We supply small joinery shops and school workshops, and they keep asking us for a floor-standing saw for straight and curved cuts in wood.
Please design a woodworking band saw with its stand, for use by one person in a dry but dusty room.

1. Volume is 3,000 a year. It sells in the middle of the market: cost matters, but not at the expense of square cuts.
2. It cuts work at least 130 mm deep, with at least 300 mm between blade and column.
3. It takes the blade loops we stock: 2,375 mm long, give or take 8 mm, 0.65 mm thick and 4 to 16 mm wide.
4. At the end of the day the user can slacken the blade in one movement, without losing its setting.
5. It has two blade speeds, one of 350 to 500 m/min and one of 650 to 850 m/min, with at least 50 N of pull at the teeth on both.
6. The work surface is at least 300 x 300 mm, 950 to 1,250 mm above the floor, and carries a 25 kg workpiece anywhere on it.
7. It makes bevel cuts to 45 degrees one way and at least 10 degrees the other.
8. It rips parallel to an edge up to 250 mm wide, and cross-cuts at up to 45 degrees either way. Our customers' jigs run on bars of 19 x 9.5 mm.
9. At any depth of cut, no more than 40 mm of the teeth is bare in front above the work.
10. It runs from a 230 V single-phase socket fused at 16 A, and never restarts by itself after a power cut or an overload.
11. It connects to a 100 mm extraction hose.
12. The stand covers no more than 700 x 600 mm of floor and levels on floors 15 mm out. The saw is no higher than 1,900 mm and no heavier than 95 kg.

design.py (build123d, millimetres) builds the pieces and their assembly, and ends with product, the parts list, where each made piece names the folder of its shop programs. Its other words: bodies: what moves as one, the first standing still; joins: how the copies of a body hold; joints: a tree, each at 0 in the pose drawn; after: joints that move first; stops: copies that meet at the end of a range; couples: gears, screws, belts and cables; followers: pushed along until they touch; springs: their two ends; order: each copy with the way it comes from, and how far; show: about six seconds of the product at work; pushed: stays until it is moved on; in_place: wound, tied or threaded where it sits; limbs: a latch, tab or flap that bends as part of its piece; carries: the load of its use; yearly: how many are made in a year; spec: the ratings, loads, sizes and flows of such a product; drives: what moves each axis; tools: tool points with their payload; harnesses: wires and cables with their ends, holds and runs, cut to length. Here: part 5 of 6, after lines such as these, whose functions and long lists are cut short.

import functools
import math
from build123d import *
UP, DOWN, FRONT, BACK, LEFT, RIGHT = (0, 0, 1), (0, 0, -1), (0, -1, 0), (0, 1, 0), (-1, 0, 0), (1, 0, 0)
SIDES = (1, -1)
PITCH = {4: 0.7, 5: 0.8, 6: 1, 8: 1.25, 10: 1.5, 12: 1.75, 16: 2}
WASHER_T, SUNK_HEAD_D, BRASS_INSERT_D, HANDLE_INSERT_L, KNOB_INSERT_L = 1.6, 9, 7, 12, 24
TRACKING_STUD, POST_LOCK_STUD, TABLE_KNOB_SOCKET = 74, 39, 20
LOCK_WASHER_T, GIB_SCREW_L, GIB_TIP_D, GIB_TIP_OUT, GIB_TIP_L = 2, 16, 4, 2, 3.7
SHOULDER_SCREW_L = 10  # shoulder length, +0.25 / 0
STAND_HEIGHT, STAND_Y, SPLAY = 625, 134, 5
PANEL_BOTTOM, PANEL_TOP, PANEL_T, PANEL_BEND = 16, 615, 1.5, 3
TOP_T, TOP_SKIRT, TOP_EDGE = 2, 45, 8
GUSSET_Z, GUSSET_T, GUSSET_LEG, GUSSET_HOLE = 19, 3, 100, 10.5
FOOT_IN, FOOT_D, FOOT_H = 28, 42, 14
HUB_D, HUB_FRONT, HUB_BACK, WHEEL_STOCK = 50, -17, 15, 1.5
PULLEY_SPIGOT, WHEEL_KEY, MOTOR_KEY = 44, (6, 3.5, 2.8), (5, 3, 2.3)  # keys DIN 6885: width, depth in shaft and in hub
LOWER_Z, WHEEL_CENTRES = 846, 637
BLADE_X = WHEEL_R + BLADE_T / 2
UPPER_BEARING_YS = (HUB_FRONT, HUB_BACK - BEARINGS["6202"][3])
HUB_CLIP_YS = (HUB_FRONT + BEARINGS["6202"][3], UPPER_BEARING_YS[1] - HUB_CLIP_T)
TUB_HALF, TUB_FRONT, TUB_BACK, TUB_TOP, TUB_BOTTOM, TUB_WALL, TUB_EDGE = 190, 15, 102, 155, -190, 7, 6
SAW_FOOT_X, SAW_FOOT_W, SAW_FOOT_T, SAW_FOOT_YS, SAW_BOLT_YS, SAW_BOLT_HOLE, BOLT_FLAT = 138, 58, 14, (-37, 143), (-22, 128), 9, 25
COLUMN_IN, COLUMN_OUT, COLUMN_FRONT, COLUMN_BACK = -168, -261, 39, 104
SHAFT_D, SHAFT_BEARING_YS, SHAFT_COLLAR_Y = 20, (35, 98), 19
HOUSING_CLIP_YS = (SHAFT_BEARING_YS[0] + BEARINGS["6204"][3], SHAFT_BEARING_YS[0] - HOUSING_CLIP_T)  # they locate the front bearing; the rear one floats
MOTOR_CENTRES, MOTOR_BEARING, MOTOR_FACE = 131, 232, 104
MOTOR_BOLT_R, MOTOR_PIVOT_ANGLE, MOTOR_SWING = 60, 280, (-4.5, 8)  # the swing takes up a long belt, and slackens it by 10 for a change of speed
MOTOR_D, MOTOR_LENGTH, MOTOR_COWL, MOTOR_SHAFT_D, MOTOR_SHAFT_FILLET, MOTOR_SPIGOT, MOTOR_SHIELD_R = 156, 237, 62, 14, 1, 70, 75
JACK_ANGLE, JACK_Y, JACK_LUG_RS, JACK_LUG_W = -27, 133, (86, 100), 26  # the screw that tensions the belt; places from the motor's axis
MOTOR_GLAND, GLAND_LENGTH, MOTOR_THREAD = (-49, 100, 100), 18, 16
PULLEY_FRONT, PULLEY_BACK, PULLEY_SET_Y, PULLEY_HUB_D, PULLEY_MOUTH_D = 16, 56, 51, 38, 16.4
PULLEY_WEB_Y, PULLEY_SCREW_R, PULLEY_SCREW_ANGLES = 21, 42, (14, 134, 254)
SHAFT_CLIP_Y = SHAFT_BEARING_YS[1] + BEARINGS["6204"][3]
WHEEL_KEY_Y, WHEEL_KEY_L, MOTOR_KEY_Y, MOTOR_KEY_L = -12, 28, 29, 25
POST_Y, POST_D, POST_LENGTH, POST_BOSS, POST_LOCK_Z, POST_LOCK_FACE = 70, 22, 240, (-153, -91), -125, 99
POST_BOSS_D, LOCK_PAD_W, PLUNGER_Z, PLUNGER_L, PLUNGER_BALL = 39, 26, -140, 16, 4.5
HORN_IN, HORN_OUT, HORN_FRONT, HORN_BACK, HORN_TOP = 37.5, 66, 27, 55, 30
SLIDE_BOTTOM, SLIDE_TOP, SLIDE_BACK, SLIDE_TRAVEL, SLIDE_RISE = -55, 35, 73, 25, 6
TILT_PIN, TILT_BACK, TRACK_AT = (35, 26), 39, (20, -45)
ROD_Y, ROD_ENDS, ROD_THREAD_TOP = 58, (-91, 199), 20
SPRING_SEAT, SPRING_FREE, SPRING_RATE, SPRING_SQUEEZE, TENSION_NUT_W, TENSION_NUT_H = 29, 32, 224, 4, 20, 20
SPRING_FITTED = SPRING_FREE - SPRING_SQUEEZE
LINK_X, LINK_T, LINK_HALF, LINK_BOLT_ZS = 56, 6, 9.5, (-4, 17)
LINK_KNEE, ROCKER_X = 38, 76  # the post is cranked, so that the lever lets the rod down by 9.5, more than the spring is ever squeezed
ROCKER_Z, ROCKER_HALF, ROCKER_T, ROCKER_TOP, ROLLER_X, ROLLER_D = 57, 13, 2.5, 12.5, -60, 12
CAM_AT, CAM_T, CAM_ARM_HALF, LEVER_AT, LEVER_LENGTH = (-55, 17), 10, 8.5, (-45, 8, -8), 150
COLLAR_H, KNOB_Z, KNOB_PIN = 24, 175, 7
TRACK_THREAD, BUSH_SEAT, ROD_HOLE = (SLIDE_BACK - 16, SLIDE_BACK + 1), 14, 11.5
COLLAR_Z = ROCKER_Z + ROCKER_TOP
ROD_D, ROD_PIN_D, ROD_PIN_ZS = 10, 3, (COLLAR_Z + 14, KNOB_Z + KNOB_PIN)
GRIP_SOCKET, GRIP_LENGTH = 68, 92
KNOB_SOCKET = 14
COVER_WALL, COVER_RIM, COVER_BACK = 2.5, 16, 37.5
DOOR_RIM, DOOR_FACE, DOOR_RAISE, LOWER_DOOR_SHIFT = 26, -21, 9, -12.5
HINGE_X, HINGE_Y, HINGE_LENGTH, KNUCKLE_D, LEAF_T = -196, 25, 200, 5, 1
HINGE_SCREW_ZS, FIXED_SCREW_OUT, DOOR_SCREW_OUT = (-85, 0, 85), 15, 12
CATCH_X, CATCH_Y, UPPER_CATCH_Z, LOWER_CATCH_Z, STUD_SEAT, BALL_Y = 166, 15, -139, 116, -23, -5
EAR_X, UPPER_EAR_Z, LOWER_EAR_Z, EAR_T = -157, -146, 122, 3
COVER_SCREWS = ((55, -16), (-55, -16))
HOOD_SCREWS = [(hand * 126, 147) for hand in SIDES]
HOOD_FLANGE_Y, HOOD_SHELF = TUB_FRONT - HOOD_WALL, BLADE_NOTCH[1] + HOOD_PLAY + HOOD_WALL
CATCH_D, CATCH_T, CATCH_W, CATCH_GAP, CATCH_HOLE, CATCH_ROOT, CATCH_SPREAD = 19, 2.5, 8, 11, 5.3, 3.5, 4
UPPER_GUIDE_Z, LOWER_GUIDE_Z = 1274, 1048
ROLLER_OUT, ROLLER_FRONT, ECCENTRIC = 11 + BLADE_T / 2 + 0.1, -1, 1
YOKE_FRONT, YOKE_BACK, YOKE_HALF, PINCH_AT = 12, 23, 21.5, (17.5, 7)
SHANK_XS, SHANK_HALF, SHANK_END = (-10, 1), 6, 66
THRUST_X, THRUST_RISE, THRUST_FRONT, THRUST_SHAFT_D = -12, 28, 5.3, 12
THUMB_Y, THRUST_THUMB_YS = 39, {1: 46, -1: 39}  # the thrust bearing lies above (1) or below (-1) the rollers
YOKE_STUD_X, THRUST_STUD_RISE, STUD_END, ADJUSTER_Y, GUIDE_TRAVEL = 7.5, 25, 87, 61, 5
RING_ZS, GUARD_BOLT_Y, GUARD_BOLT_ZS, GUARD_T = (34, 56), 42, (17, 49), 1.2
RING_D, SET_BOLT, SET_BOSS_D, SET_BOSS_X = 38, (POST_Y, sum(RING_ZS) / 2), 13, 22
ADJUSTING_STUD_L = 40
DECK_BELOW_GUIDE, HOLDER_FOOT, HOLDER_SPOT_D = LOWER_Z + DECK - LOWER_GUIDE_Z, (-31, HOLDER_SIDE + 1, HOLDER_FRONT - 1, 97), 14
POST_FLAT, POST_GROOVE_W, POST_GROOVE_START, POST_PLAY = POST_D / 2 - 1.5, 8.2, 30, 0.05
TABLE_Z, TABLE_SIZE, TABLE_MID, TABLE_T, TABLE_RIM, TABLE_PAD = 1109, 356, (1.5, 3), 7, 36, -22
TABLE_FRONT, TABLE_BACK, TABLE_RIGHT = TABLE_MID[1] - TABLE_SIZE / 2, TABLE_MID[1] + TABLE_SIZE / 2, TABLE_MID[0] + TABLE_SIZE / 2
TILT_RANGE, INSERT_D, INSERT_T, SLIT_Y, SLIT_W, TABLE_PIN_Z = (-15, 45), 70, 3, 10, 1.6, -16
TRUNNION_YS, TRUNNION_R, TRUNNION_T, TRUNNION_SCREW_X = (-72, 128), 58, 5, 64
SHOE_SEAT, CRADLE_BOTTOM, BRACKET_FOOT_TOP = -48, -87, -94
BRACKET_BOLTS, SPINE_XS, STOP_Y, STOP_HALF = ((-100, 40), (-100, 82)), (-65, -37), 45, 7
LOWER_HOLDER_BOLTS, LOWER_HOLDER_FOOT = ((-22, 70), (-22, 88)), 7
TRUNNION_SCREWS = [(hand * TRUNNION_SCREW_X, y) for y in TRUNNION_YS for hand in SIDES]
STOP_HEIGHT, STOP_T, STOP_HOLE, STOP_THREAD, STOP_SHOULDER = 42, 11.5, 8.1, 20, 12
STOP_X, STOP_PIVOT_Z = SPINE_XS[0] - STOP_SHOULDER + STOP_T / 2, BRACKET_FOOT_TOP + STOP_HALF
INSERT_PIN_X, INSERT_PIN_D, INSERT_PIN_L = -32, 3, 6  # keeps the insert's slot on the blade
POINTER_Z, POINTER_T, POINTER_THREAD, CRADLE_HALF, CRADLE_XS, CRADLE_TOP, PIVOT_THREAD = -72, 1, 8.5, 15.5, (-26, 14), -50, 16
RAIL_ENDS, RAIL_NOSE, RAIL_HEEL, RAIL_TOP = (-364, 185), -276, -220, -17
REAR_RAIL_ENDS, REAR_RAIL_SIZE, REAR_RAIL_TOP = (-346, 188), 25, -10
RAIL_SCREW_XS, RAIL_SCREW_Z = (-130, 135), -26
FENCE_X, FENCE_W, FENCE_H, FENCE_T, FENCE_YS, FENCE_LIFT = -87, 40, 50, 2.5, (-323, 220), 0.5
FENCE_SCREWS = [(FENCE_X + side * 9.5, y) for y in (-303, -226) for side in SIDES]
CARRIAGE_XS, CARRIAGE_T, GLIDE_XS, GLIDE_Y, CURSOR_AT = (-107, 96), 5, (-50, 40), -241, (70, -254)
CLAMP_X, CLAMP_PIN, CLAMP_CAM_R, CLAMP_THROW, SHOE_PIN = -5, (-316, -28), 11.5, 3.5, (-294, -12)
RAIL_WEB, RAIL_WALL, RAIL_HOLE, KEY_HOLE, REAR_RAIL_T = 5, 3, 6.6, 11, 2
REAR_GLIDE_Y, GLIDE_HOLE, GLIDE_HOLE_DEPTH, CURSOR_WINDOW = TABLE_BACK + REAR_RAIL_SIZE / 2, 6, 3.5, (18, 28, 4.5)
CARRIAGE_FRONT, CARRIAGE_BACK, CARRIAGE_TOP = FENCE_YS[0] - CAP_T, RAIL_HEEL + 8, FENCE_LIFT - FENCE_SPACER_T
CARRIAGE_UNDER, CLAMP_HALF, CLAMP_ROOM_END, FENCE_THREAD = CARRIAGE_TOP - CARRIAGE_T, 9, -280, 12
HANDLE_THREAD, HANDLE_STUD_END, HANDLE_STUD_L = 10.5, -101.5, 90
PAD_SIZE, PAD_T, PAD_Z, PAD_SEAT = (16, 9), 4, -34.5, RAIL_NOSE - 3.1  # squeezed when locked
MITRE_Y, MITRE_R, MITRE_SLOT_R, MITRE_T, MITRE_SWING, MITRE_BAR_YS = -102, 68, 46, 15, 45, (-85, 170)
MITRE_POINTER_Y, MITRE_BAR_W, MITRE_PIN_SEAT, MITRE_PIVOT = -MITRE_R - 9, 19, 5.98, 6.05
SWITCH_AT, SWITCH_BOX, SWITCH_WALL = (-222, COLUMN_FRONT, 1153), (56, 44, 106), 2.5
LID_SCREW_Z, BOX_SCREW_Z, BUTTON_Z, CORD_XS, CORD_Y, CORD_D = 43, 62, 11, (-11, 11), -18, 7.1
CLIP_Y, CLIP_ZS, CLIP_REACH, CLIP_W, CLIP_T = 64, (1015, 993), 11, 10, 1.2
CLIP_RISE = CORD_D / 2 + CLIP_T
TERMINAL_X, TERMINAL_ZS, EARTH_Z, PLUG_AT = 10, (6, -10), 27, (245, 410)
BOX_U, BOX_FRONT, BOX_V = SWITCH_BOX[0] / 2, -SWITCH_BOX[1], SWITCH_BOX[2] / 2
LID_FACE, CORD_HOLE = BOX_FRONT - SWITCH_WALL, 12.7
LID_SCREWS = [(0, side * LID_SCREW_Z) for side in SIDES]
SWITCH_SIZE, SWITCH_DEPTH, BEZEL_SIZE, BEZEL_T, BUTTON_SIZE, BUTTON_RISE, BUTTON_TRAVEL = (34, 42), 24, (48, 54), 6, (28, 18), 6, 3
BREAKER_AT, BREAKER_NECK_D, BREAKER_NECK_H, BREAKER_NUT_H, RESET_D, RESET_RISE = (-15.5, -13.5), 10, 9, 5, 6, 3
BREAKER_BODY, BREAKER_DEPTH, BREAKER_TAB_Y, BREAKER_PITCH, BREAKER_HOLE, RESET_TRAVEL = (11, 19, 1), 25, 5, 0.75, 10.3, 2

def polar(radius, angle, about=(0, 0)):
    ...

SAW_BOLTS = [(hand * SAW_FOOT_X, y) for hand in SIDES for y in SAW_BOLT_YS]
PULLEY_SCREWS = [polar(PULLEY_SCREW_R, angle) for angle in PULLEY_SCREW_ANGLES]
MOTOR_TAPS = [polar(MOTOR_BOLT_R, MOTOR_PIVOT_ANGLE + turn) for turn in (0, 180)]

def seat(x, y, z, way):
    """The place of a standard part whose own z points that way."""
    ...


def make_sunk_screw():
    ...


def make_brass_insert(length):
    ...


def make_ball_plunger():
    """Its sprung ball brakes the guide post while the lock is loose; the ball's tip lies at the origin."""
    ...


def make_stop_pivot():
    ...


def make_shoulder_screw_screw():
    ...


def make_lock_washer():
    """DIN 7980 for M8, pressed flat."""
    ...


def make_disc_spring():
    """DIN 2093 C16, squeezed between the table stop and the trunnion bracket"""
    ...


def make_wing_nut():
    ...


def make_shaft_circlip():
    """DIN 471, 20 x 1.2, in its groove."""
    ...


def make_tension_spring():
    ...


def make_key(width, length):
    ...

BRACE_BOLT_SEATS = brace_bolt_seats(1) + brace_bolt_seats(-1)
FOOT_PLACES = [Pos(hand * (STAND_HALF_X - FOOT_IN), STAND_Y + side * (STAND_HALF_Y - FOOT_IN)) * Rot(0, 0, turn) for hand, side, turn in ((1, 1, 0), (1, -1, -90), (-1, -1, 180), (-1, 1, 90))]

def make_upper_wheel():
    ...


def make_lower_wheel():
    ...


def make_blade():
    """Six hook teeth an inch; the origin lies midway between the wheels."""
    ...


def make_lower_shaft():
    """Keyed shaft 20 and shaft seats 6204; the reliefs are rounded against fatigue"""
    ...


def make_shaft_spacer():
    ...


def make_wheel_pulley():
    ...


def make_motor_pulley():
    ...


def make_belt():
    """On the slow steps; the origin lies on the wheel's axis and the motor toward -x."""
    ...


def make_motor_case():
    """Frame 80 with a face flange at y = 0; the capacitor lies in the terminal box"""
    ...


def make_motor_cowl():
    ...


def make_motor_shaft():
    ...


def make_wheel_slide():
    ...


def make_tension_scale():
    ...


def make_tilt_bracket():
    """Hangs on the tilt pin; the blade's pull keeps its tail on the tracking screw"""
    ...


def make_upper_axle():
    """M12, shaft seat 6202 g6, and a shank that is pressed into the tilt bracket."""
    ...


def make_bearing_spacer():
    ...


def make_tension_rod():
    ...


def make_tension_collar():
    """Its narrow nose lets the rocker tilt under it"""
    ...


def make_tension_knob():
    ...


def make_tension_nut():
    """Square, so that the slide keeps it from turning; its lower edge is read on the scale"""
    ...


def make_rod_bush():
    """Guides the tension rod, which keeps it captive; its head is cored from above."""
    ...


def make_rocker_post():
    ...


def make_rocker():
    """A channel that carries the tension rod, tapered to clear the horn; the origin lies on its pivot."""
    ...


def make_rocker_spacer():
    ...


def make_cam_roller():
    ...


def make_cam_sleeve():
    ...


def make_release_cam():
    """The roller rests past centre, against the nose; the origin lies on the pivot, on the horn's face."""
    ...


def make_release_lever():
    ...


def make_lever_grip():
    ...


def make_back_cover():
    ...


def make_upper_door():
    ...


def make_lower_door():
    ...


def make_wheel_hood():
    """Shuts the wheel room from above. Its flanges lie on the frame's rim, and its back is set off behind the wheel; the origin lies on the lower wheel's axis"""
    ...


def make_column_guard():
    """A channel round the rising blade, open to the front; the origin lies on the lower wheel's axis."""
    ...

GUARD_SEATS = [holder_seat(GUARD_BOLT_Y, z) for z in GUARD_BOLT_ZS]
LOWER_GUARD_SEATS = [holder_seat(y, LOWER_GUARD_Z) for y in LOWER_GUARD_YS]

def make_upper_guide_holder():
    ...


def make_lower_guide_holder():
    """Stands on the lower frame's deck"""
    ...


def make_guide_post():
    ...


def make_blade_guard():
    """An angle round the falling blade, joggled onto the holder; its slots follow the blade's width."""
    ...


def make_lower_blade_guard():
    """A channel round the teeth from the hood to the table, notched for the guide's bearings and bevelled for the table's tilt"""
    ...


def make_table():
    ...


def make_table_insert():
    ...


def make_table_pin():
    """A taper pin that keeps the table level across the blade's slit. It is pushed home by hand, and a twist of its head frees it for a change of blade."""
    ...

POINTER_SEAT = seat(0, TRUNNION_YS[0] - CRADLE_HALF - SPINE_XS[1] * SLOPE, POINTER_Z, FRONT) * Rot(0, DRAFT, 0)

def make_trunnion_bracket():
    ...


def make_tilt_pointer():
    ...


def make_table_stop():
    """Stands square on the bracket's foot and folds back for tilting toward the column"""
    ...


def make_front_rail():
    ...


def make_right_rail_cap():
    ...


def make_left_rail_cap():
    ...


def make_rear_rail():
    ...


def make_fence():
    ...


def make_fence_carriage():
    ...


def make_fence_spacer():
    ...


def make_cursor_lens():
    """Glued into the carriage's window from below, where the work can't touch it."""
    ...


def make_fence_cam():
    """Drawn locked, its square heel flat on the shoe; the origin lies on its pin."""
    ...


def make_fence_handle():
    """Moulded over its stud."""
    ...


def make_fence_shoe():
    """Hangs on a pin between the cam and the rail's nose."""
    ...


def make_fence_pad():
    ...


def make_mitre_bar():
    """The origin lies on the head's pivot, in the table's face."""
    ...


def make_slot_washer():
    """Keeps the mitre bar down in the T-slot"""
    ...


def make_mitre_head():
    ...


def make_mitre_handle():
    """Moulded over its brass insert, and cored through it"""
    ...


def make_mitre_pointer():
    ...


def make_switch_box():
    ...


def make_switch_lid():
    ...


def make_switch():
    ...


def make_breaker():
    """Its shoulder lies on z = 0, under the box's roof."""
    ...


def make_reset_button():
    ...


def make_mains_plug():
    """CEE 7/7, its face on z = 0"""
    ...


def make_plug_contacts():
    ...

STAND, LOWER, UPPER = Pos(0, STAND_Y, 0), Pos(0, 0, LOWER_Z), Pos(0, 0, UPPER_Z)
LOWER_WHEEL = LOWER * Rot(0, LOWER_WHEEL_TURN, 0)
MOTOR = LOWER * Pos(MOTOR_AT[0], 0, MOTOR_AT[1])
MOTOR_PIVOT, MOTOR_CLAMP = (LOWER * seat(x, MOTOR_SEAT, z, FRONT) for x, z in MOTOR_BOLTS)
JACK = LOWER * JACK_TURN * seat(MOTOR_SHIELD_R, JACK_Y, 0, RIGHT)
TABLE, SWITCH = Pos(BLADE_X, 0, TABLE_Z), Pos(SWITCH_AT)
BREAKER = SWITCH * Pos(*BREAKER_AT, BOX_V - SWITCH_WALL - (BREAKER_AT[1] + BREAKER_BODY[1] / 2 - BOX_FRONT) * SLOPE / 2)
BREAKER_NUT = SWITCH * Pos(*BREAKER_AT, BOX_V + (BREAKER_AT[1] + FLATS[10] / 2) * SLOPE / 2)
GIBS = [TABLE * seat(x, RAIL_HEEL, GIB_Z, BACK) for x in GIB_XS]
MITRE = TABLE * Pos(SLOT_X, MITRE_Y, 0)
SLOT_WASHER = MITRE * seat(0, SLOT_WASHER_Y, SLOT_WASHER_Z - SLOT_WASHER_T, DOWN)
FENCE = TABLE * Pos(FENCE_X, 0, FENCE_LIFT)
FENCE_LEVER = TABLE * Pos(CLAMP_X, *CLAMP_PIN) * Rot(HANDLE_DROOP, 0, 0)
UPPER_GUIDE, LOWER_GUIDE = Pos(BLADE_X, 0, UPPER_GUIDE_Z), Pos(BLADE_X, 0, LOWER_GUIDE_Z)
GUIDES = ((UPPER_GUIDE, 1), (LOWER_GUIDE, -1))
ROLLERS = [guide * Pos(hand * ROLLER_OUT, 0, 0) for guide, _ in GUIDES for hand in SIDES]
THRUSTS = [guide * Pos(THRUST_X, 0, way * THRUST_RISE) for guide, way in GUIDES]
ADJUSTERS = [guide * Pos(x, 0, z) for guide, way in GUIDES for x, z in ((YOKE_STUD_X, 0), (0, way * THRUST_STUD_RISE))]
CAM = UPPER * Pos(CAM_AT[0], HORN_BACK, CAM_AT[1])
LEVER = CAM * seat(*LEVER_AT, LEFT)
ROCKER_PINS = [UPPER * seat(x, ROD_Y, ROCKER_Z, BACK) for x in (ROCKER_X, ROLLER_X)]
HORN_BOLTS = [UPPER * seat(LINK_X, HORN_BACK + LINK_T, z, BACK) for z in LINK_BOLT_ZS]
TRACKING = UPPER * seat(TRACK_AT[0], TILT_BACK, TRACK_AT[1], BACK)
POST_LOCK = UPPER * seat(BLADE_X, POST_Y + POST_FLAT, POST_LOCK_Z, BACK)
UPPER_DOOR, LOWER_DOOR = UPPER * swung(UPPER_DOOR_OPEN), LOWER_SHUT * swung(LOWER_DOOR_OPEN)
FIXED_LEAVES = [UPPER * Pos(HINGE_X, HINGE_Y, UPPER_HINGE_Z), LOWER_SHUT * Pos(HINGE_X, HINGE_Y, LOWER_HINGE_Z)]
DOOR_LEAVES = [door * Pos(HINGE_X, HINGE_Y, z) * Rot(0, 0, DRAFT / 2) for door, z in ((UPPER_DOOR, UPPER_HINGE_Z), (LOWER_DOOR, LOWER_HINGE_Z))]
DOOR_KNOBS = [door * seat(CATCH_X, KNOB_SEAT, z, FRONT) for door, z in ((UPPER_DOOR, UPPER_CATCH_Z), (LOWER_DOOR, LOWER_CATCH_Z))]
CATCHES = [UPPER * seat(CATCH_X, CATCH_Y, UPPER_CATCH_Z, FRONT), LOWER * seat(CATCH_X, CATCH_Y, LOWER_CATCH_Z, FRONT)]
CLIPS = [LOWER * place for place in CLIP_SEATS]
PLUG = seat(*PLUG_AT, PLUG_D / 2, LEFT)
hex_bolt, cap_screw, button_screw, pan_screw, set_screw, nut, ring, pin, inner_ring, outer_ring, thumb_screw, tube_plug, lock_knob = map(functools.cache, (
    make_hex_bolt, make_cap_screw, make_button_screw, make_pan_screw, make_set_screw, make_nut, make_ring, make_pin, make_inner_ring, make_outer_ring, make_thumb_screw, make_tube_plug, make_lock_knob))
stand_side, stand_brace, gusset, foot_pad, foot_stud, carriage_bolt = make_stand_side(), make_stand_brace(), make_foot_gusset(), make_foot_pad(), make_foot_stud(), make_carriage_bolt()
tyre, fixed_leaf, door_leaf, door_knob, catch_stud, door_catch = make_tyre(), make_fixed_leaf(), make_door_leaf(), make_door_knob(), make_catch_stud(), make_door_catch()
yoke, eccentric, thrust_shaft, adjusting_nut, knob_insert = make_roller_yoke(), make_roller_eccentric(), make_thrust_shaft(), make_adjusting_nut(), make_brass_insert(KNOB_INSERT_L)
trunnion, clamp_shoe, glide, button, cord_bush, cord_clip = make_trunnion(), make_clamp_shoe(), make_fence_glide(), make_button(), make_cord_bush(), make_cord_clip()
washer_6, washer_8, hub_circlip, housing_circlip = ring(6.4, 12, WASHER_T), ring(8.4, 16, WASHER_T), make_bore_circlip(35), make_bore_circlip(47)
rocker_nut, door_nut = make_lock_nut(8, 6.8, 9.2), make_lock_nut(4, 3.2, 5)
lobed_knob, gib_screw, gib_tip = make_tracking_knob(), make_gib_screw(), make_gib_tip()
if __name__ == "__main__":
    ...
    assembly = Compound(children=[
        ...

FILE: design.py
        *[STAND * place * hex_bolt(6, 12) for place in BRACE_BOLT_SEATS],  # Brace bolt
        *[STAND * place * Pos(0, 0, -2 * PANEL_T) * Rot(180, 0, 0) * nut(6, 6, 14) for place in BRACE_BOLT_SEATS],  # Brace nut
        *[place * Pos(0, 0, GUSSET_Z) * gusset for place in FOOT_PLACES],  # Foot gusset
        *[place * foot_pad for place in FOOT_PLACES],  # Foot pad

        *[place * Pos(0, 0, FOOT_H) * foot_stud for place in FOOT_PLACES],  # Foot stud
        *[place * Pos(0, 0, FOOT_H) * nut(10, 5) for place in FOOT_PLACES],  # Levelling nut
        *[place * Pos(0, 0, GUSSET_Z + GUSSET_T) * nut(10, 8.4) for place in FOOT_PLACES],  # Foot nut
        *[Pos(*at, STAND_HEIGHT + SAW_FOOT_T) * washer_8 for at in SAW_BOLTS],  # Saw washer
        *[Pos(*at, STAND_HEIGHT + SAW_FOOT_T + WASHER_T) * hex_bolt(8, 30) for at in SAW_BOLTS],  # Saw bolt
        *[seat(*at, STAND_HEIGHT - sheets * TOP_T, DOWN) * nut(8, 8, 17.9) for at, sheets in zip(SAW_BOLTS, (1, 2, 1, 2))],  # Saw nut

        LOWER_WHEEL * make_lower_wheel(),  # Lower wheel-1
        UPPER * make_upper_wheel(),  # Upper wheel-1
        *[place * tyre for place in (LOWER, UPPER)],  # Tyre
        Pos(0, 0, LOWER_Z + WHEEL_CENTRES / 2) * make_blade(),  # Blade-1
        LOWER_WHEEL * make_lower_shaft(),  # Lower shaft-1
        *[LOWER * seat(0, y, 0, BACK) * inner_ring("6204") for y in SHAFT_BEARING_YS],  # Shaft bearing inner
        *[LOWER * seat(0, y, 0, BACK) * outer_ring("6204") for y in SHAFT_BEARING_YS],  # Shaft bearing outer
        *[LOWER * seat(0, y, 0, BACK) * housing_circlip for y in HOUSING_CLIP_YS],  # Housing circlip
        LOWER * seat(0, HOUSING_CLIP_YS[0], 0, BACK) * make_shaft_spacer(),  # Shaft spacer-1
        LOWER * seat(0, SHAFT_CLIP_Y, 0, BACK) * make_shaft_circlip(),  # Shaft circlip-1
        LOWER_WHEEL * Pos(0, WHEEL_KEY_Y, SHAFT_D / 2 - WHEEL_KEY[1]) * make_key(WHEEL_KEY[0], WHEEL_KEY_L),  # Wheel key-1
        LOWER * seat(0, HUB_FRONT, 0, FRONT) * ring(8.4, 30, 4),  # Wheel washer-1
        LOWER * seat(0, HUB_FRONT - 4, 0, FRONT) * hex_bolt(8, 20),  # Wheel bolt-1
        LOWER_WHEEL * make_wheel_pulley(),  # Wheel pulley-1
        *[LOWER_WHEEL * seat(x, PULLEY_WEB_Y, z, BACK) * cap_screw(6, 20) for x, z in PULLEY_SCREWS],  # Pulley screw
        LOWER * Rot(0, 180 - MOTOR_BEARING, 0) * make_belt(),  # Belt-1
        MOTOR * Pos(0, MOTOR_FACE, 0) * make_motor_case(),  # Motor case-1
        MOTOR * Pos(0, MOTOR_FACE, 0) * make_motor_cowl(),  # Motor cowl-1
        MOTOR * Pos(0, MOTOR_FACE, 0) * make_motor_shaft(),  # Motor shaft-1
        MOTOR * Pos(0, MOTOR_KEY_Y, MOTOR_SHAFT_D / 2 - MOTOR_KEY[1]) * make_key(MOTOR_KEY[0], MOTOR_KEY_L),  # Motor key-1
        MOTOR * make_motor_pulley(),  # Motor pulley-1
        MOTOR * Pos(0, PULLEY_SET_Y, MOTOR_SHAFT_D / 2 + 10) * set_screw(6, 8),  # Pulley set screw-1
        MOTOR_PIVOT * Pos(0, 0, -SHOULDER_SCREW_L) * make_shoulder_screw_screw(),  # Motor pivot-1
        MOTOR_CLAMP * washer_8,  # Motor washer-1
        MOTOR_CLAMP * Pos(0, 0, WASHER_T) * make_lock_washer(),  # Motor lock washer-1
        MOTOR_CLAMP * Pos(0, 0, WASHER_T + LOCK_WASHER_T) * cap_screw(8, 25),  # Motor screw-1
        JACK * pin(8, TRACKING_STUD),  # Jack stud-1
        JACK * Pos(0, 0, TRACKING_STUD - KNOB_SOCKET) * lobed_knob,  # Jack knob-1

        UPPER * make_wheel_slide(),  # Wheel slide-1
        UPPER * Pos(0, SLIDE_BACK, 0) * make_tension_scale(),  # Tension scale-1
        UPPER * make_tilt_bracket(),  # Tilt bracket-1
        UPPER * seat(-35, *TILT_PIN, RIGHT) * pin(8, 70),  # Tilt pin-1
        UPPER * make_upper_axle(),  # Upper axle-1
        *[UPPER * seat(0, y, 0, BACK) * inner_ring("6202") for y in UPPER_BEARING_YS],  # Wheel bearing inner
        *[UPPER * seat(0, y, 0, BACK) * outer_ring("6202") for y in UPPER_BEARING_YS],  # Wheel bearing outer
        *[UPPER * seat(0, y, 0, BACK) * hub_circlip for y in HUB_CLIP_YS],  # Hub circlip
        UPPER * seat(0, HUB_CLIP_YS[0], 0, BACK) * make_bearing_spacer(),  # Bearing spacer-1
        UPPER * seat(0, HUB_FRONT, 0, FRONT) * nut(12, 6),  # Axle nut-1
        UPPER * Pos(0, ROD_Y, 0) * make_tension_rod(),  # Tension rod-1
        UPPER * Pos(0, ROD_Y, COLLAR_Z) * make_tension_collar(),  # Tension collar-1
        UPPER * Pos(0, ROD_Y, KNOB_Z) * make_tension_knob(),  # Tension knob-1
        UPPER * seat(-13, ROD_Y, ROD_PIN_ZS[0], RIGHT) * ring(1.8, 3, 26),  # Collar pin-1
        UPPER * seat(-9, ROD_Y, ROD_PIN_ZS[1], RIGHT) * ring(1.8, 3, 18),  # Knob pin-1
        UPPER * Pos(0, ROD_Y, SLIDE_TOP) * make_rod_bush(),  # Rod bush-1
        UPPER * Pos(0, ROD_Y, SPRING_SEAT - SPRING_FITTED) * make_tension_spring(),  # Tension spring-1
        UPPER * Pos(0, ROD_Y, SPRING_SEAT - SPRING_FITTED - TENSION_NUT_H) * make_tension_nut(),  # Tension nut-1
        TRACKING * pin(8, TRACKING_STUD),  # Tracking stud-1
        TRACKING * Pos(0, 0, TRACKING_STUD - KNOB_SOCKET) * Rot(0, 0, 10) * lobed_knob,  # Tracking knob-1
        TRACKING * Pos(0, 0, SLIDE_BACK + 1 - TILT_BACK) * Rot(0, 0, 70) * make_wing_nut(),  # Tracking wing nut-1
        UPPER * Pos(LINK_X, HORN_BACK, 0) * make_rocker_post(),  # Rocker post-1
        *[place * washer_8 for place in HORN_BOLTS],  # Post washer
        *[place * Pos(0, 0, WASHER_T) * button_screw(8, 20) for place in HORN_BOLTS],  # Post screw
        UPPER * Pos(ROCKER_X, ROD_Y, ROCKER_Z) * make_rocker(),  # Rocker-1
        *[ROCKER_PINS[0] * Rot(turn, 0, 0) * Pos(0, 0, LINK_T / 2) * make_rocker_spacer() for turn in (0, 180)],  # Rocker spacer
        ROCKER_PINS[1] * make_cam_roller(),  # Cam roller-1
        *[place * Rot(180, 0, 0) * Pos(0, 0, ROCKER_HALF) * button_screw(8, 40) for place in ROCKER_PINS],  # Rocker bolt
        *[place * Pos(0, 0, ROCKER_HALF) * washer_8 for place in ROCKER_PINS],  # Rocker washer
        *[place * Pos(0, 0, ROCKER_HALF + WASHER_T) * rocker_nut for place in ROCKER_PINS],  # Rocker nut
        CAM * make_release_cam(),  # Release cam-1
        CAM * seat(0, 0, 0, BACK) * make_cam_sleeve(),  # Cam sleeve-1
        CAM * seat(0, CAM_T, 0, BACK) * washer_8,  # Cam washer-1
        CAM * seat(0, CAM_T + WASHER_T, 0, BACK) * button_screw(8, 25),  # Cam screw-1
        LEVER * make_release_lever(),  # Release lever-1
        LEVER * nut(10, 8.4),  # Lever nut-1
        LEVER * Pos(0, 0, LEVER_LENGTH - GRIP_SOCKET) * make_lever_grip(),  # Lever grip-1

        UPPER * make_back_cover(),  # Back cover-1
        *[UPPER * seat(x, HORN_FRONT - COVER_WALL, z, FRONT) * pan_screw(5, 10) for x, z in COVER_SCREWS],  # Cover screw
        LOWER * make_wheel_hood(),  # Wheel hood-1
        *[LOWER * seat(x, HOOD_FLANGE_Y, z, FRONT) * pan_screw(5, 10) for x, z in HOOD_SCREWS],  # Hood screw
        LOWER * make_column_guard(),  # Column guard-1
        UPPER * seat(EAR_X, COVER_BACK - COVER_WALL - EAR_T, UPPER_EAR_Z, FRONT) * pan_screw(5, 16),  # Column guard screw-1
        LOWER * seat(EAR_X, TUB_FRONT - EAR_T, LOWER_EAR_Z, FRONT) * pan_screw(5, 16),  # Column guard screw-2
        UPPER_DOOR * make_upper_door(),  # Upper door-1
        LOWER_DOOR * make_lower_door(),  # Lower door-1
        *[place * fixed_leaf for place in FIXED_LEAVES],  # Fixed leaf
        *[place * door_leaf for place in DOOR_LEAVES],  # Door leaf
        *[FIXED_LEAVES[0] * seat(FIXED_SCREW_OUT, KNUCKLE_D / 2 - LEAF_T, z, FRONT) * pan_screw(3.5, 9.5) for z in HINGE_SCREW_ZS],  # Upper hinge screw
        *[FIXED_LEAVES[1] * seat(FIXED_SCREW_OUT, KNUCKLE_D / 2 - LEAF_T, z, FRONT) * pan_screw(4, 10) for z in HINGE_SCREW_ZS],  # Lower hinge screw
        *[place * seat(KNUCKLE_D / 2 - LEAF_T - COVER_WALL, -DOOR_SCREW_OUT, z, LEFT) * pan_screw(4, 10) for place in DOOR_LEAVES for z in HINGE_SCREW_ZS],  # Door screw
        *[place * seat(KNUCKLE_D / 2, -DOOR_SCREW_OUT, z, RIGHT) * door_nut for place in DOOR_LEAVES for z in HINGE_SCREW_ZS],  # Door nut
        *[place * door_knob for place in DOOR_KNOBS],  # Door knob
        *[place * Rot(180, 0, 0) * knob_insert for place in DOOR_KNOBS],  # Knob insert
        UPPER_DOOR * seat(CATCH_X, STUD_SEAT, UPPER_CATCH_Z, BACK) * catch_stud,  # Catch stud-1
        LOWER_DOOR * seat(CATCH_X, STUD_SEAT - LOWER_DOOR_SHIFT, LOWER_CATCH_Z, BACK) * catch_stud,  # Catch stud-2
        *[place * door_catch for place in CATCHES],  # Door catch
        CATCHES[0] * Pos(0, 0, CATCH_T) * cap_screw(5, 35),  # Upper catch screw-1
        CATCHES[1] * Pos(0, 0, CATCH_T) * cap_screw(5, 12),  # Lower catch screw-1

        UPPER_GUIDE * Pos(0, POST_Y, RING_ZS[0]) * make_guide_post(),  # Guide post-1
        UPPER * seat(BLADE_X, POST_Y + POST_FLAT, PLUNGER_Z, BACK) * make_ball_plunger(),  # Post plunger-1
        POST_LOCK * pin(8, POST_LOCK_STUD),  # Post lock stud-1
        POST_LOCK * Pos(0, 0, POST_LOCK_STUD - KNOB_SOCKET) * Rot(0, 0, 25) * lock_knob(8, KNOB_SOCKET),  # Post lock knob-1
        UPPER_GUIDE * make_upper_guide_holder(),  # Upper guide holder-1
        UPPER_GUIDE * seat(POST_D / 2 + 20, *SET_BOLT, RIGHT) * hex_bolt(6, 20),  # Holder set bolt-1
        UPPER_GUIDE * make_blade_guard(),  # Blade guard-1
        *[UPPER_GUIDE * place * Pos(0, 0, GUARD_T) * washer_6 for place in GUARD_SEATS],  # Guard washer
        *[UPPER_GUIDE * place * Pos(0, 0, GUARD_T + WASHER_T) * hex_bolt(6, 12) for place in GUARD_SEATS],  # Guard bolt
        LOWER_GUIDE * make_lower_guide_holder(),  # Lower guide holder-1
        *[LOWER_GUIDE * Pos(*at, DECK_BELOW_GUIDE + LOWER_HOLDER_FOOT) * hex_bolt(6, 20) for at in LOWER_HOLDER_BOLTS],  # Holder bolt
        LOWER_GUIDE * make_lower_blade_guard(),  # Lower blade guard-1
        *[LOWER_GUIDE * place * Pos(0, 0, GUARD_T) * pan_screw(5, 10) for place in LOWER_GUARD_SEATS],  # Lower guard screw
        *[guide * yoke for guide, _ in GUIDES],  # Roller yoke
        *[guide * seat(hand * YOKE_HALF, *PINCH_AT, (hand, 0, 0)) * cap_screw(5, 20) for guide, _ in GUIDES for hand in SIDES],  # Pinch screw
        *[place * eccentric for place in ROLLERS],  # Roller eccentric
        *[place * seat(0, ROLLER_FRONT, 0, BACK) * inner_ring("608") for place in ROLLERS],  # Side roller inner
        *[place * seat(0, ROLLER_FRONT, 0, BACK) * outer_ring("608") for place in ROLLERS],  # Side roller outer
        *[place * seat(0, ROLLER_FRONT, 0, FRONT) * ring(5.3, 10, 1) for place in ROLLERS],  # Roller washer
        *[place * seat(0, ROLLER_FRONT - 1, 0, FRONT) * cap_screw(5, 10) for place in ROLLERS],  # Roller screw
        *[place * thrust_shaft for place in THRUSTS],  # Thrust shaft
        *[place * seat(0, THRUST_FRONT, 0, BACK) * inner_ring("6200") for place in THRUSTS],  # Thrust bearing inner
        *[place * seat(0, THRUST_FRONT, 0, BACK) * outer_ring("6200") for place in THRUSTS],  # Thrust bearing outer
        *[place * seat(0, STUD_END, 0, BACK) * set_screw(8, ADJUSTING_STUD_L) for place in ADJUSTERS],  # Adjusting stud
        *[place * seat(0, ADJUSTER_Y, 0, BACK) * adjusting_nut for place in ADJUSTERS],  # Adjusting nut
        *[guide * seat(SHANK_XS[1], THUMB_Y, 0, RIGHT) * Rot(0, 0, 20) * thumb_screw(18) for guide, _ in GUIDES],  # Thumb screw
        *[place * seat(-way * THRUST_SHAFT_D / 2, THRUST_THUMB_YS[way], 0, (-way, 0, 0)) * Rot(0, 0, 20) * thumb_screw(18) for place, way in zip(THRUSTS, SIDES)],  # Thumb screw

        TABLE * make_trunnion_bracket(),  # Trunnion bracket-1
        *[TABLE * Pos(*at, BRACKET_FOOT_TOP) * hex_bolt(8, 25) for at in BRACKET_BOLTS],  # Bracket bolt
        TABLE * POINTER_SEAT * make_tilt_pointer(),  # Tilt pointer-1
        TABLE * POINTER_SEAT * Pos(0, 0, POINTER_T) * pan_screw(4, 8),  # Pointer screw-1
        TABLE * Pos(STOP_X, STOP_Y, STOP_PIVOT_Z) * make_table_stop(),  # Table stop-1
        TABLE * seat(SPINE_XS[0] - STOP_SHOULDER, STOP_Y, STOP_PIVOT_Z, LEFT) * make_stop_pivot(),  # Stop pivot-1
        TABLE * seat(SPINE_XS[0], STOP_Y, STOP_PIVOT_Z, LEFT) * make_disc_spring(),  # Stop washer-1
        TABLE * Pos(STOP_X, STOP_Y, STOP_PIVOT_Z + STOP_HEIGHT) * nut(6, 5.2),  # Stop nut-1
        TABLE * Pos(STOP_X, STOP_Y, TABLE_PAD - 3.3) * button_screw(6, 35),  # Stop screw-1
        TABLE * make_table(),  # Table-1
        TABLE * make_table_insert(),  # Table insert-1
        TABLE * Pos(INSERT_PIN_X, 0, 0.5 - TABLE_T) * ring(1.8, INSERT_PIN_D, INSERT_PIN_L),  # Insert pin-1
        TABLE * seat(TABLE_RIGHT, SLIT_Y, TABLE_PIN_Z, RIGHT) * make_table_pin(),  # Table pin-1
        *[TABLE * Pos(0, y, 0) * trunnion for y in TRUNNION_YS],  # Trunnion
        *[TABLE * seat(*at, TABLE_PAD - TRUNNION_T, DOWN) * hex_bolt(6, 16) for at in TRUNNION_SCREWS],  # Trunnion screw
        *[TABLE * Pos(0, y, 0) * clamp_shoe for y in TRUNNION_YS],  # Clamp shoe
        *[TABLE * Pos(0, y, SHOE_SEAT) * hex_bolt(10, 55) for y in TRUNNION_YS],  # Trunnion bolt
        *[TABLE * seat(0, y, CRADLE_BOTTOM, DOWN) * lock_knob(10, TABLE_KNOB_SOCKET) for y in TRUNNION_YS],  # Table lock knob

        TABLE * make_front_rail(),  # Front rail-1
        TABLE * Pos(RAIL_ENDS[1], 0, 0) * make_right_rail_cap(),  # Right rail cap-1
        TABLE * Pos(RAIL_ENDS[0], 0, 0) * make_left_rail_cap(),  # Left rail cap-1
        *[TABLE * seat(x, TABLE_FRONT - RAIL_WEB, RAIL_SCREW_Z, FRONT) * hex_bolt(6, 16) for x in RAIL_SCREW_XS],  # Front rail bolt
        TABLE * make_rear_rail(),  # Rear rail-1
        *[TABLE * seat(x, REAR_GLIDE_Y, REAR_RAIL_TOP - REAR_RAIL_SIZE / 2, way) * tube_plug(REAR_RAIL_SIZE, REAR_RAIL_SIZE, REAR_RAIL_T) for x, way in zip(REAR_RAIL_ENDS, (LEFT, RIGHT))],  # Rear rail plug
        *[TABLE * seat(x, TABLE_BACK + REAR_RAIL_T, RAIL_SCREW_Z, BACK) * cap_screw(6, 12) for x in RAIL_SCREW_XS],  # Rear rail screw
        TABLE * make_fence_carriage(),  # Fence carriage-1
        *[place * gib_screw for place in GIBS],  # Gib screw
        *[place * gib_tip for place in GIBS],  # Gib tip
        *[place * Pos(0, 0, CARRIAGE_BACK - RAIL_HEEL) * nut(8, 4) for place in GIBS],  # Gib nut
        FENCE * make_fence_spacer(),  # Fence spacer-1
        FENCE * make_fence(),  # Fence-1
        *[FENCE * seat(0, y, FENCE_H / 2, way) * tube_plug(FENCE_W, FENCE_H, FENCE_T) for y, way in zip(FENCE_YS, (FRONT, BACK))],  # Fence plug
        *[TABLE * Pos(*at, FENCE_LIFT + FENCE_T) * cap_screw(6, 16) for at in FENCE_SCREWS],  # Fence screw
        *[TABLE * Pos(x, GLIDE_Y, RAIL_TOP) * glide for x in GLIDE_XS],  # Fence glide
        TABLE * Pos(FENCE_X, REAR_GLIDE_Y, REAR_RAIL_TOP) * glide,  # Fence glide-3
        TABLE * Pos(*CURSOR_AT, CARRIAGE_UNDER) * make_cursor_lens(),  # Cursor lens-1
        TABLE * Pos(CLAMP_X, 0, 0) * make_fence_shoe(),  # Fence shoe-1
        TABLE * seat(CLAMP_X, PAD_SEAT, PAD_Z, BACK) * make_fence_pad(),  # Fence pad-1
        TABLE * seat(CLAMP_X - 20, *SHOE_PIN, RIGHT) * ring(3.6, 6, 40),  # Shoe pin-1
        TABLE * seat(CLAMP_X - 20, *CLAMP_PIN, RIGHT) * ring(5, 8, 40),  # Fence cam pin-1
        FENCE_LEVER * make_fence_cam(),  # Fence cam-1
        FENCE_LEVER * make_fence_handle(),  # Fence handle-1
        FENCE_LEVER * seat(0, HANDLE_STUD_END, 0, BACK) * pin(8, HANDLE_STUD_L),  # Handle stud-1
        MITRE * make_mitre_bar(),  # Mitre bar-1
        SLOT_WASHER * make_slot_washer(),  # Slot washer-1
        SLOT_WASHER * make_sunk_screw(),  # Slot washer screw-1
        MITRE * Pos(0, 0, -9) * pin(6, 24),  # Mitre pin-1
        MITRE * make_mitre_head(),  # Mitre head-1
        MITRE * Pos(0, -MITRE_SLOT_R, -9) * pin(6, 35),  # Mitre stud-1
        MITRE * Pos(0, -MITRE_SLOT_R, MITRE_T) * washer_6,  # Mitre washer-1
        MITRE * Pos(0, -MITRE_SLOT_R, MITRE_T + WASHER_T) * make_mitre_handle(),  # Mitre handle-1
        MITRE * seat(0, -MITRE_SLOT_R, MITRE_T + WASHER_T, DOWN) * make_brass_insert(HANDLE_INSERT_L),  # Handle insert-1
        MITRE * Pos(0, MITRE_POINTER_Y, 0) * make_mitre_pointer(),  # Mitre pointer-1
        MITRE * Pos(0, MITRE_POINTER_Y, POINTER_T) * pan_screw(4, 8),  # Pointer screw-2

        SWITCH * make_switch_box(),  # Switch box-1
        *[SWITCH * seat(0, -SWITCH_WALL, side * BOX_SCREW_Z, FRONT) * pan_screw(5, 10) for side in SIDES],  # Box screw
        SWITCH * make_switch_lid(),  # Switch lid-1
        *[SWITCH * seat(x, LID_FACE, z, FRONT) * pan_screw(3.5, 13) for x, z in LID_SCREWS],  # Lid screw
        SWITCH * make_switch(),  # Switch-1
        SWITCH * Pos(0, LID_FACE - BEZEL_T, BUTTON_Z) * button,  # Stop button-1
        SWITCH * Pos(0, LID_FACE - BEZEL_T, -BUTTON_Z) * button,  # Start button-1
        BREAKER * make_breaker(),  # Overload breaker-1
        BREAKER * Pos(0, 0, RESET_TRAVEL) * make_reset_button(),  # Reset button-1
        BREAKER_NUT * nut(BREAKER_NECK_D, BREAKER_NUT_H),  # Breaker nut-1
        *[SWITCH * seat(x, CORD_Y, -BOX_V, DOWN) * cord_bush for x in CORD_XS],  # Cord bush
        *[place * cord_clip for place in CLIPS],  # Cord clip
        *[place * Pos(0, 0, 2 * CLIP_T) * pan_screw(5, 10) for place in CLIPS],  # Clip screw
        SWITCH * seat(0, -1.6, EARTH_Z, FRONT) * ring(4.3, 8, 0.5),  # Earth lock washer-1
        SWITCH * seat(0, -2.1, EARTH_Z, FRONT) * pan_screw(4, 8),  # Earth screw-1
        PLUG * make_mains_plug(),  # Mains plug-1
        PLUG * make_plug_contacts(),  # Plug contacts-1
    ])


def made(name, material, finish, **more):
    return {name: {"folder": name.lower().replace(" ", "_"), "material": material, "finish": finish, **more}}


def bought(what, *names, **more):
    return {name: {"bought": what, **more} for name in names}


def thread(d, start, end, male=False):
    return {"male": male, "d": d, "pitch": PITCH[d], "from": list(start), "to": list(end)}


def z_thread(d, start, end, male=False):
    return [thread(d, (0, 0, start), (0, 0, end), male)]


def copies(name, *numbers):
    return [f"{name}-{number}" for number in numbers]

def every(name, count):
    return copies(name, *range(1, count + 1))


def ones(*names):
    return [f"{name}-1" for name in names]


def point(place, x=0, y=0, z=0):
    return list((place * Pos(x, y, z)).position)


def way_of(place, way=UP):
    return list(Vector(point(place, *way)) - place.position)


def joint(name, kind, on, at, axis, span=None, **more):
    """Each joint moves the body of its own name."""
    return {"name": name, "type": kind, "on": on, "moves": name, "at": at, "axis": list(axis), **({"range": list(span)} if span else {}), **more}


def stop(name, at, *between):
    return {"joint": name, "at": at, "between": list(between)}


def put(what, way=None, travel=40):
    return {"put": [what] if isinstance(what, str) else what, **({"from": list(way), "travel": travel} if way else {})}


def group(name, *steps):
    return {"group": name, "steps": list(steps)}


WHITE, STAND_WHITE, SHELL_WHITE, SILVER, GREY, BLACK, BLACKENED, ZINC = "#e4e5df paint", "#dcdcdc paint", "#e4e4e2 plastic", "#b9b8c2 paint", "#8f8d90 paint", "black plastic", "blackened steel", "zinc steel"
IRON, SHEET, MILD, FREE_CUTTING, DIE_CAST, CHILL_CAST, EXTRUDED = "cast iron", "steel DC01", "mild steel S235", "free-cutting steel 11SMnPb30", "aluminium A380", "aluminium A356", "aluminium 6063-T6"
MOTOR_NAME = "single-phase induction motor frame 80, 230 V 0.75 kW 1400 rpm, with run capacitor; to order: face flange with two M8 on 120, shaft 14 standing out 88"
SWITCH_NAME = "no-volt release switch, 2 poles, 230 V 16 A"
BREAKER_NAME = "thermal circuit breaker, 1 pole, 250 V 6 A, trip-free, reset by hand, neck M10 x 0.75"
GIB_NAME, KNOB_48_NAME = "set screw with nylon tip M8 x 16, socket 4", "lobed knob 48, M8 x 60 stud"
PLUG_NAME = "moulded earthed plug CEE 7/7, 250 V 16 A"
MOTOR_AMPS = 5.4
MOTOR_RPM, MOTOR_TORQUE, BLADE_PULL = 1400, 5.1, 1400
POST_TRAVEL, LEVER_SWING, FENCE_RANGE = UPPER_GUIDE_Z - 11 - TABLE_Z, 50, (COLUMN_IN - BLADE_X - FENCE_X + FENCE_W / 2, 66)
UPPER_DOOR_STOP, LOWER_DOOR_STOP, FENCE_LEVER_SWING, LEVER_CENTRE = 1.5, 19, 52, 10
SPRING_GIVE = (-SPRING_SQUEEZE, BLADE_PULL / SPRING_RATE - SPRING_SQUEEZE)
JACK_RANGE = [360 / PITCH[8] * (polar(MOTOR_BOLT_R, MOTOR_PIVOT_ANGLE - JACK_ANGLE)[0] - polar(MOTOR_BOLT_R, MOTOR_PIVOT_ANGLE - JACK_ANGLE - swing)[0]) for swing in MOTOR_SWING]
MITRE_RANGE = [end - MITRE_Y - MITRE_BAR_YS[0] for end in (CARRIAGE_BACK, TABLE_BACK)]
TABLE_ENDS = ("front", "rear")
PRONGS = [(f"{door} catch's {prong} prong", k, side) for k, door in enumerate(("upper", "lower"), 1) for prong, side in zip(("top", "bottom"), SIDES)]
ADJUSTED = (("upper rollers", "guide post", "Roller yoke-1", 1), ("upper thrust", "guide post", "Thrust shaft-1", 3), ("lower rollers", "frame", "Roller yoke-2", 2), ("lower thrust", "frame", "Thrust shaft-2", 4))


def yoke_copies(n):
    return [f"Roller yoke-{n}", *[copy for name in ("Pinch screw", "Roller eccentric", "Side roller inner", "Roller washer", "Roller screw") for copy in copies(name, 2 * n - 1, 2 * n)]]


def guide_steps(n, holder):
    pair = (2 * n - 1, 2 * n)
    return [
        put(holder),
        group(f"thrust {n}", put(f"Thrust shaft-{n}"), put([f"Thrust bearing inner-{n}", f"Thrust bearing outer-{n}"], FRONT)),
        put(f"@thrust {n}", FRONT, 70),
        group(f"yoke {n}", put(f"Roller yoke-{n}"), put(copies("Roller eccentric", *pair), FRONT), put(f"Pinch screw-{pair[0]}", RIGHT), put(f"Pinch screw-{pair[1]}", LEFT),
              *[put([f"Side roller inner-{k}", f"Side roller outer-{k}"], FRONT) for k in pair], put(copies("Roller washer", *pair), FRONT), put(copies("Roller screw", *pair), FRONT)),
        put(f"@yoke {n}", FRONT, 70),
        put(copies("Adjusting nut", *pair), RIGHT), put(copies("Adjusting stud", *pair), BACK, 50),
        put(f"Thumb screw-{n}", RIGHT), put(f"Thumb screw-{n + 2}", LEFT if n == 1 else RIGHT)]


def door_steps(n, door, place):
    return group(f"door {n}", put(door), put([f"Fixed leaf-{n}", f"Door leaf-{n}"], way_of(place, BACK)),
                 *[put(copies(name, *range(3 * n - 2, 3 * n + 1)), way_of(place, way)) for name, way in (("Door screw", LEFT), ("Door nut", RIGHT))],
                 put(f"Catch stud-{n}", way_of(place, BACK), 60), group(f"knob {n}", put(f"Knob insert-{n}"), put(f"Door knob-{n}", way_of(place, FRONT))), put(f"@knob {n}", way_of(place, FRONT)))


def switch_tab(n, pole):
    """The switch has its input (1) on the left and its output (2) on the right, live (0) over neutral (1)."""
    return {"on": "Switch-1", "by": "flag 6.3", "at": point(SWITCH, -SIDES[n - 1] * TERMINAL_X, LID_FACE + SWITCH_DEPTH, TERMINAL_ZS[pole]), "out": list(BACK)}


def breaker_tab(side):
    return {"on": "Overload breaker-1", "by": "flag 6.3", "at": point(BREAKER, 0, side * BREAKER_TAB_Y, -BREAKER_DEPTH), "out": list(DOWN)}


def cord(name, n, far_end, live, out_of_box, onward):
    """A cord from the switch box through its bush and clip to its far end; live is the tab that its brown core goes to, and that core's length."""
    x, side = CORD_XS[n - 1], -SIDES[n - 1]
    cores = (("live", f"L{n}", "brown"), ("neutral", f"N{n}", "blue"), ("earth", "PE", "green-yellow"))
    amps = lambda net: 0 if net == "PE" else MOTOR_AMPS
    return {
        "name": name, "after": "@earth",
        "ends": {"far": far_end, "jacket": {"by": "strip", "at": point(SWITCH, x, CORD_Y, 11 - BOX_V), "along": list(UP)}, "live": live[0], "neutral": switch_tab(n, 1),
                 "earth": {"on": "Earth screw-1", "by": "ring M4", "at": point(SWITCH, 0, 0.8 * (1 - n), EARTH_Z), "out": [0.6 * side, 0, -0.8], "row": list(FRONT)}},
        "holds": {"bush": {"by": f"Cord bush-{n}", "at": point(SWITCH, x, CORD_Y, 1 - BOX_V), "along": list(DOWN)},
                  "clip": {"by": f"Cord clip-{n}", "at": point(CLIPS[n - 1], CLIP_REACH, 0, CLIP_RISE), "along": list(BACK), "after": f"Cord clip-{n}"}},
        "runs": [["jacket", 10, "bush", *out_of_box, "clip", *onward, "far"], *[["jacket", length, end] for (end, *_), length in zip(cores, (live[1], 41, live[1] + 14))]],
        "cables": [{"kind": "3x1.5 cable", "d": CORD_D, "from": "jacket", "to": "far", "cores": [[net, str(k), str(k), colour, amps(net)] for k, (_, net, colour) in enumerate(cores, 1)]}],
        "wires": [[net, f"jacket.{k}", f"{end}.1", f"1.5 mm2 {colour}", amps(net)] for k, (end, net, colour) in enumerate(cores, 1)]}


def foot_steps(k, hand, side):
    return (group(f"foot {k}", put([f"Foot pad-{k}", f"Foot stud-{k}"]), put(f"Levelling nut-{k}", UP, 60)), put(f"@foot {k}", DOWN, 70),
            {"put": [f"Foot nut-{k}"], "path": [[0, 0, 50], [0, -60 * side * hand, 0], [-160 * hand, 0, 0]]})


def side_steps(n, feet):
    return group(f"side {n}", put(f"Stand side-{n}"), put(copies("Foot gusset", *feet), DOWN), *[step for k, side in zip(feet, SIDES) for step in foot_steps(k, SIDES[n - 1], side)])


product = {
    "name": "14 inch woodworking band saw with stand",
    "yearly": 3000,
    "pieces": {
        # stand
        **made("Stand side", SHEET, STAND_WHITE), **made("Stand brace", SHEET, STAND_WHITE), **made("Stand top", SHEET, STAND_WHITE),
        **made("Stand stiffener", SHEET, STAND_WHITE), **made("Foot gusset", MILD, STAND_WHITE),
        **bought("carriage bolt M6 x 12 with short square, ISO 8678", "Top bolt", material="zinc steel", finish=ZINC, threads=z_thread(6, -3, -12, True)),
        **bought("flange nut M6, DIN 6923", "Top nut", "Brace nut", material="zinc steel", finish=ZINC, threads=z_thread(6, 0, 6)),
        **bought("flange nut M8, DIN 6923", "Saw nut", material="zinc steel", finish=ZINC, threads=z_thread(8, 0, 8)),
        **bought("rubber levelling foot 42, M10 x 55", "Foot pad", material="rubber", finish="black rubber"),
        **bought("rubber levelling foot 42, M10 x 55", "Foot stud", material="zinc steel", finish=ZINC, threads=z_thread(10, 0, 55, True)),
        # frame, wheels and drive
        **made("Lower frame", IRON, WHITE), **made("Upper arm", IRON, WHITE), **made("Dust port", "ABS", SHELL_WHITE),
        **made("Right foot plate", SHEET, ZINC), **made("Left foot plate", SHEET, ZINC),
        **made("Lower wheel", CHILL_CAST, SILVER), **made("Upper wheel", CHILL_CAST, SILVER), **made("Tyre", "rubber NR", "black rubber"),
        **made("Lower shaft", "steel C45", "steel"), **made("Shaft spacer", MILD, "steel"), **made("Wheel pulley", CHILL_CAST, "aluminium"), **made("Motor pulley", FREE_CUTTING, BLACKENED),
        **bought("band saw blade 2375 x 10 x 0.65, 6 teeth an inch", "Blade", material="spring steel", finish="#30353f paint", flexible=True),
        **bought("ribbed belt 6 PJ 533", "Belt", material="rubber", finish="black rubber"),
        **bought(MOTOR_NAME, "Motor case", material="aluminium", finish="#a9a9a6 paint", grams=9900, threads=[thread(8, (x, 0, z), (x, MOTOR_THREAD, z)) for x, z in MOTOR_TAPS]),
        **bought(MOTOR_NAME, "Motor cowl", material="mild steel", finish="black paint", grams=285),
        **bought(MOTOR_NAME, "Motor shaft", material="steel C45", finish="steel", grams=900),
        **bought("BEARING 6204", "Shaft bearing inner", "Shaft bearing outer"), **bought("BEARING 6202", "Wheel bearing inner"), **bought("BEARING 6202", "Wheel bearing outer", finish="#9c3a2c rubber"),  # all four are 2RS
        **bought("shaft circlip DIN 471 20 x 1.2, groove 19 x 1.3", "Shaft circlip", material="spring steel", finish=BLACKENED, grams=1.3),
        **bought("bore circlip DIN 472 35 x 1.5, groove 37 x 1.6", "Hub circlip", material="spring steel", finish=BLACKENED, grams=3.3),
        **bought("bore circlip DIN 472 47 x 1.75, groove 49.5 x 1.85", "Housing circlip", material="spring steel", finish=BLACKENED, grams=6.5),
        **bought("parallel key A 6 x 6 x 28, DIN 6885", "Wheel key", material="steel C45", finish="steel"),
        **bought("parallel key A 5 x 5 x 25, DIN 6885", "Motor key", material="steel C45", finish="steel"),
        **bought("heavy washer 8.4 x 30 x 4", "Wheel washer", material="zinc steel", finish=ZINC),
        **bought("hexagon bolt M8 x 20, left-hand thread", "Wheel bolt", material="zinc steel", finish=ZINC, threads=z_thread(8, 0, -20, True)),
        # tension, tracking and quick release
        **made("Wheel slide", DIE_CAST, "aluminium", threads=[thread(8, *[(TRACK_AT[0], y, TRACK_AT[1]) for y in TRACK_THREAD])]), **made("Tilt bracket", DIE_CAST, "aluminium"), **made("Upper axle", "steel C45", BLACKENED), **made("Bearing spacer", FREE_CUTTING, "steel"),
        **made("Tension scale", "aluminium 5052-H32", "#e6dcc4 paint"), **made("Tension rod", FREE_CUTTING, BLACKENED, threads=z_thread(10, ROD_ENDS[0], ROD_THREAD_TOP, True)),
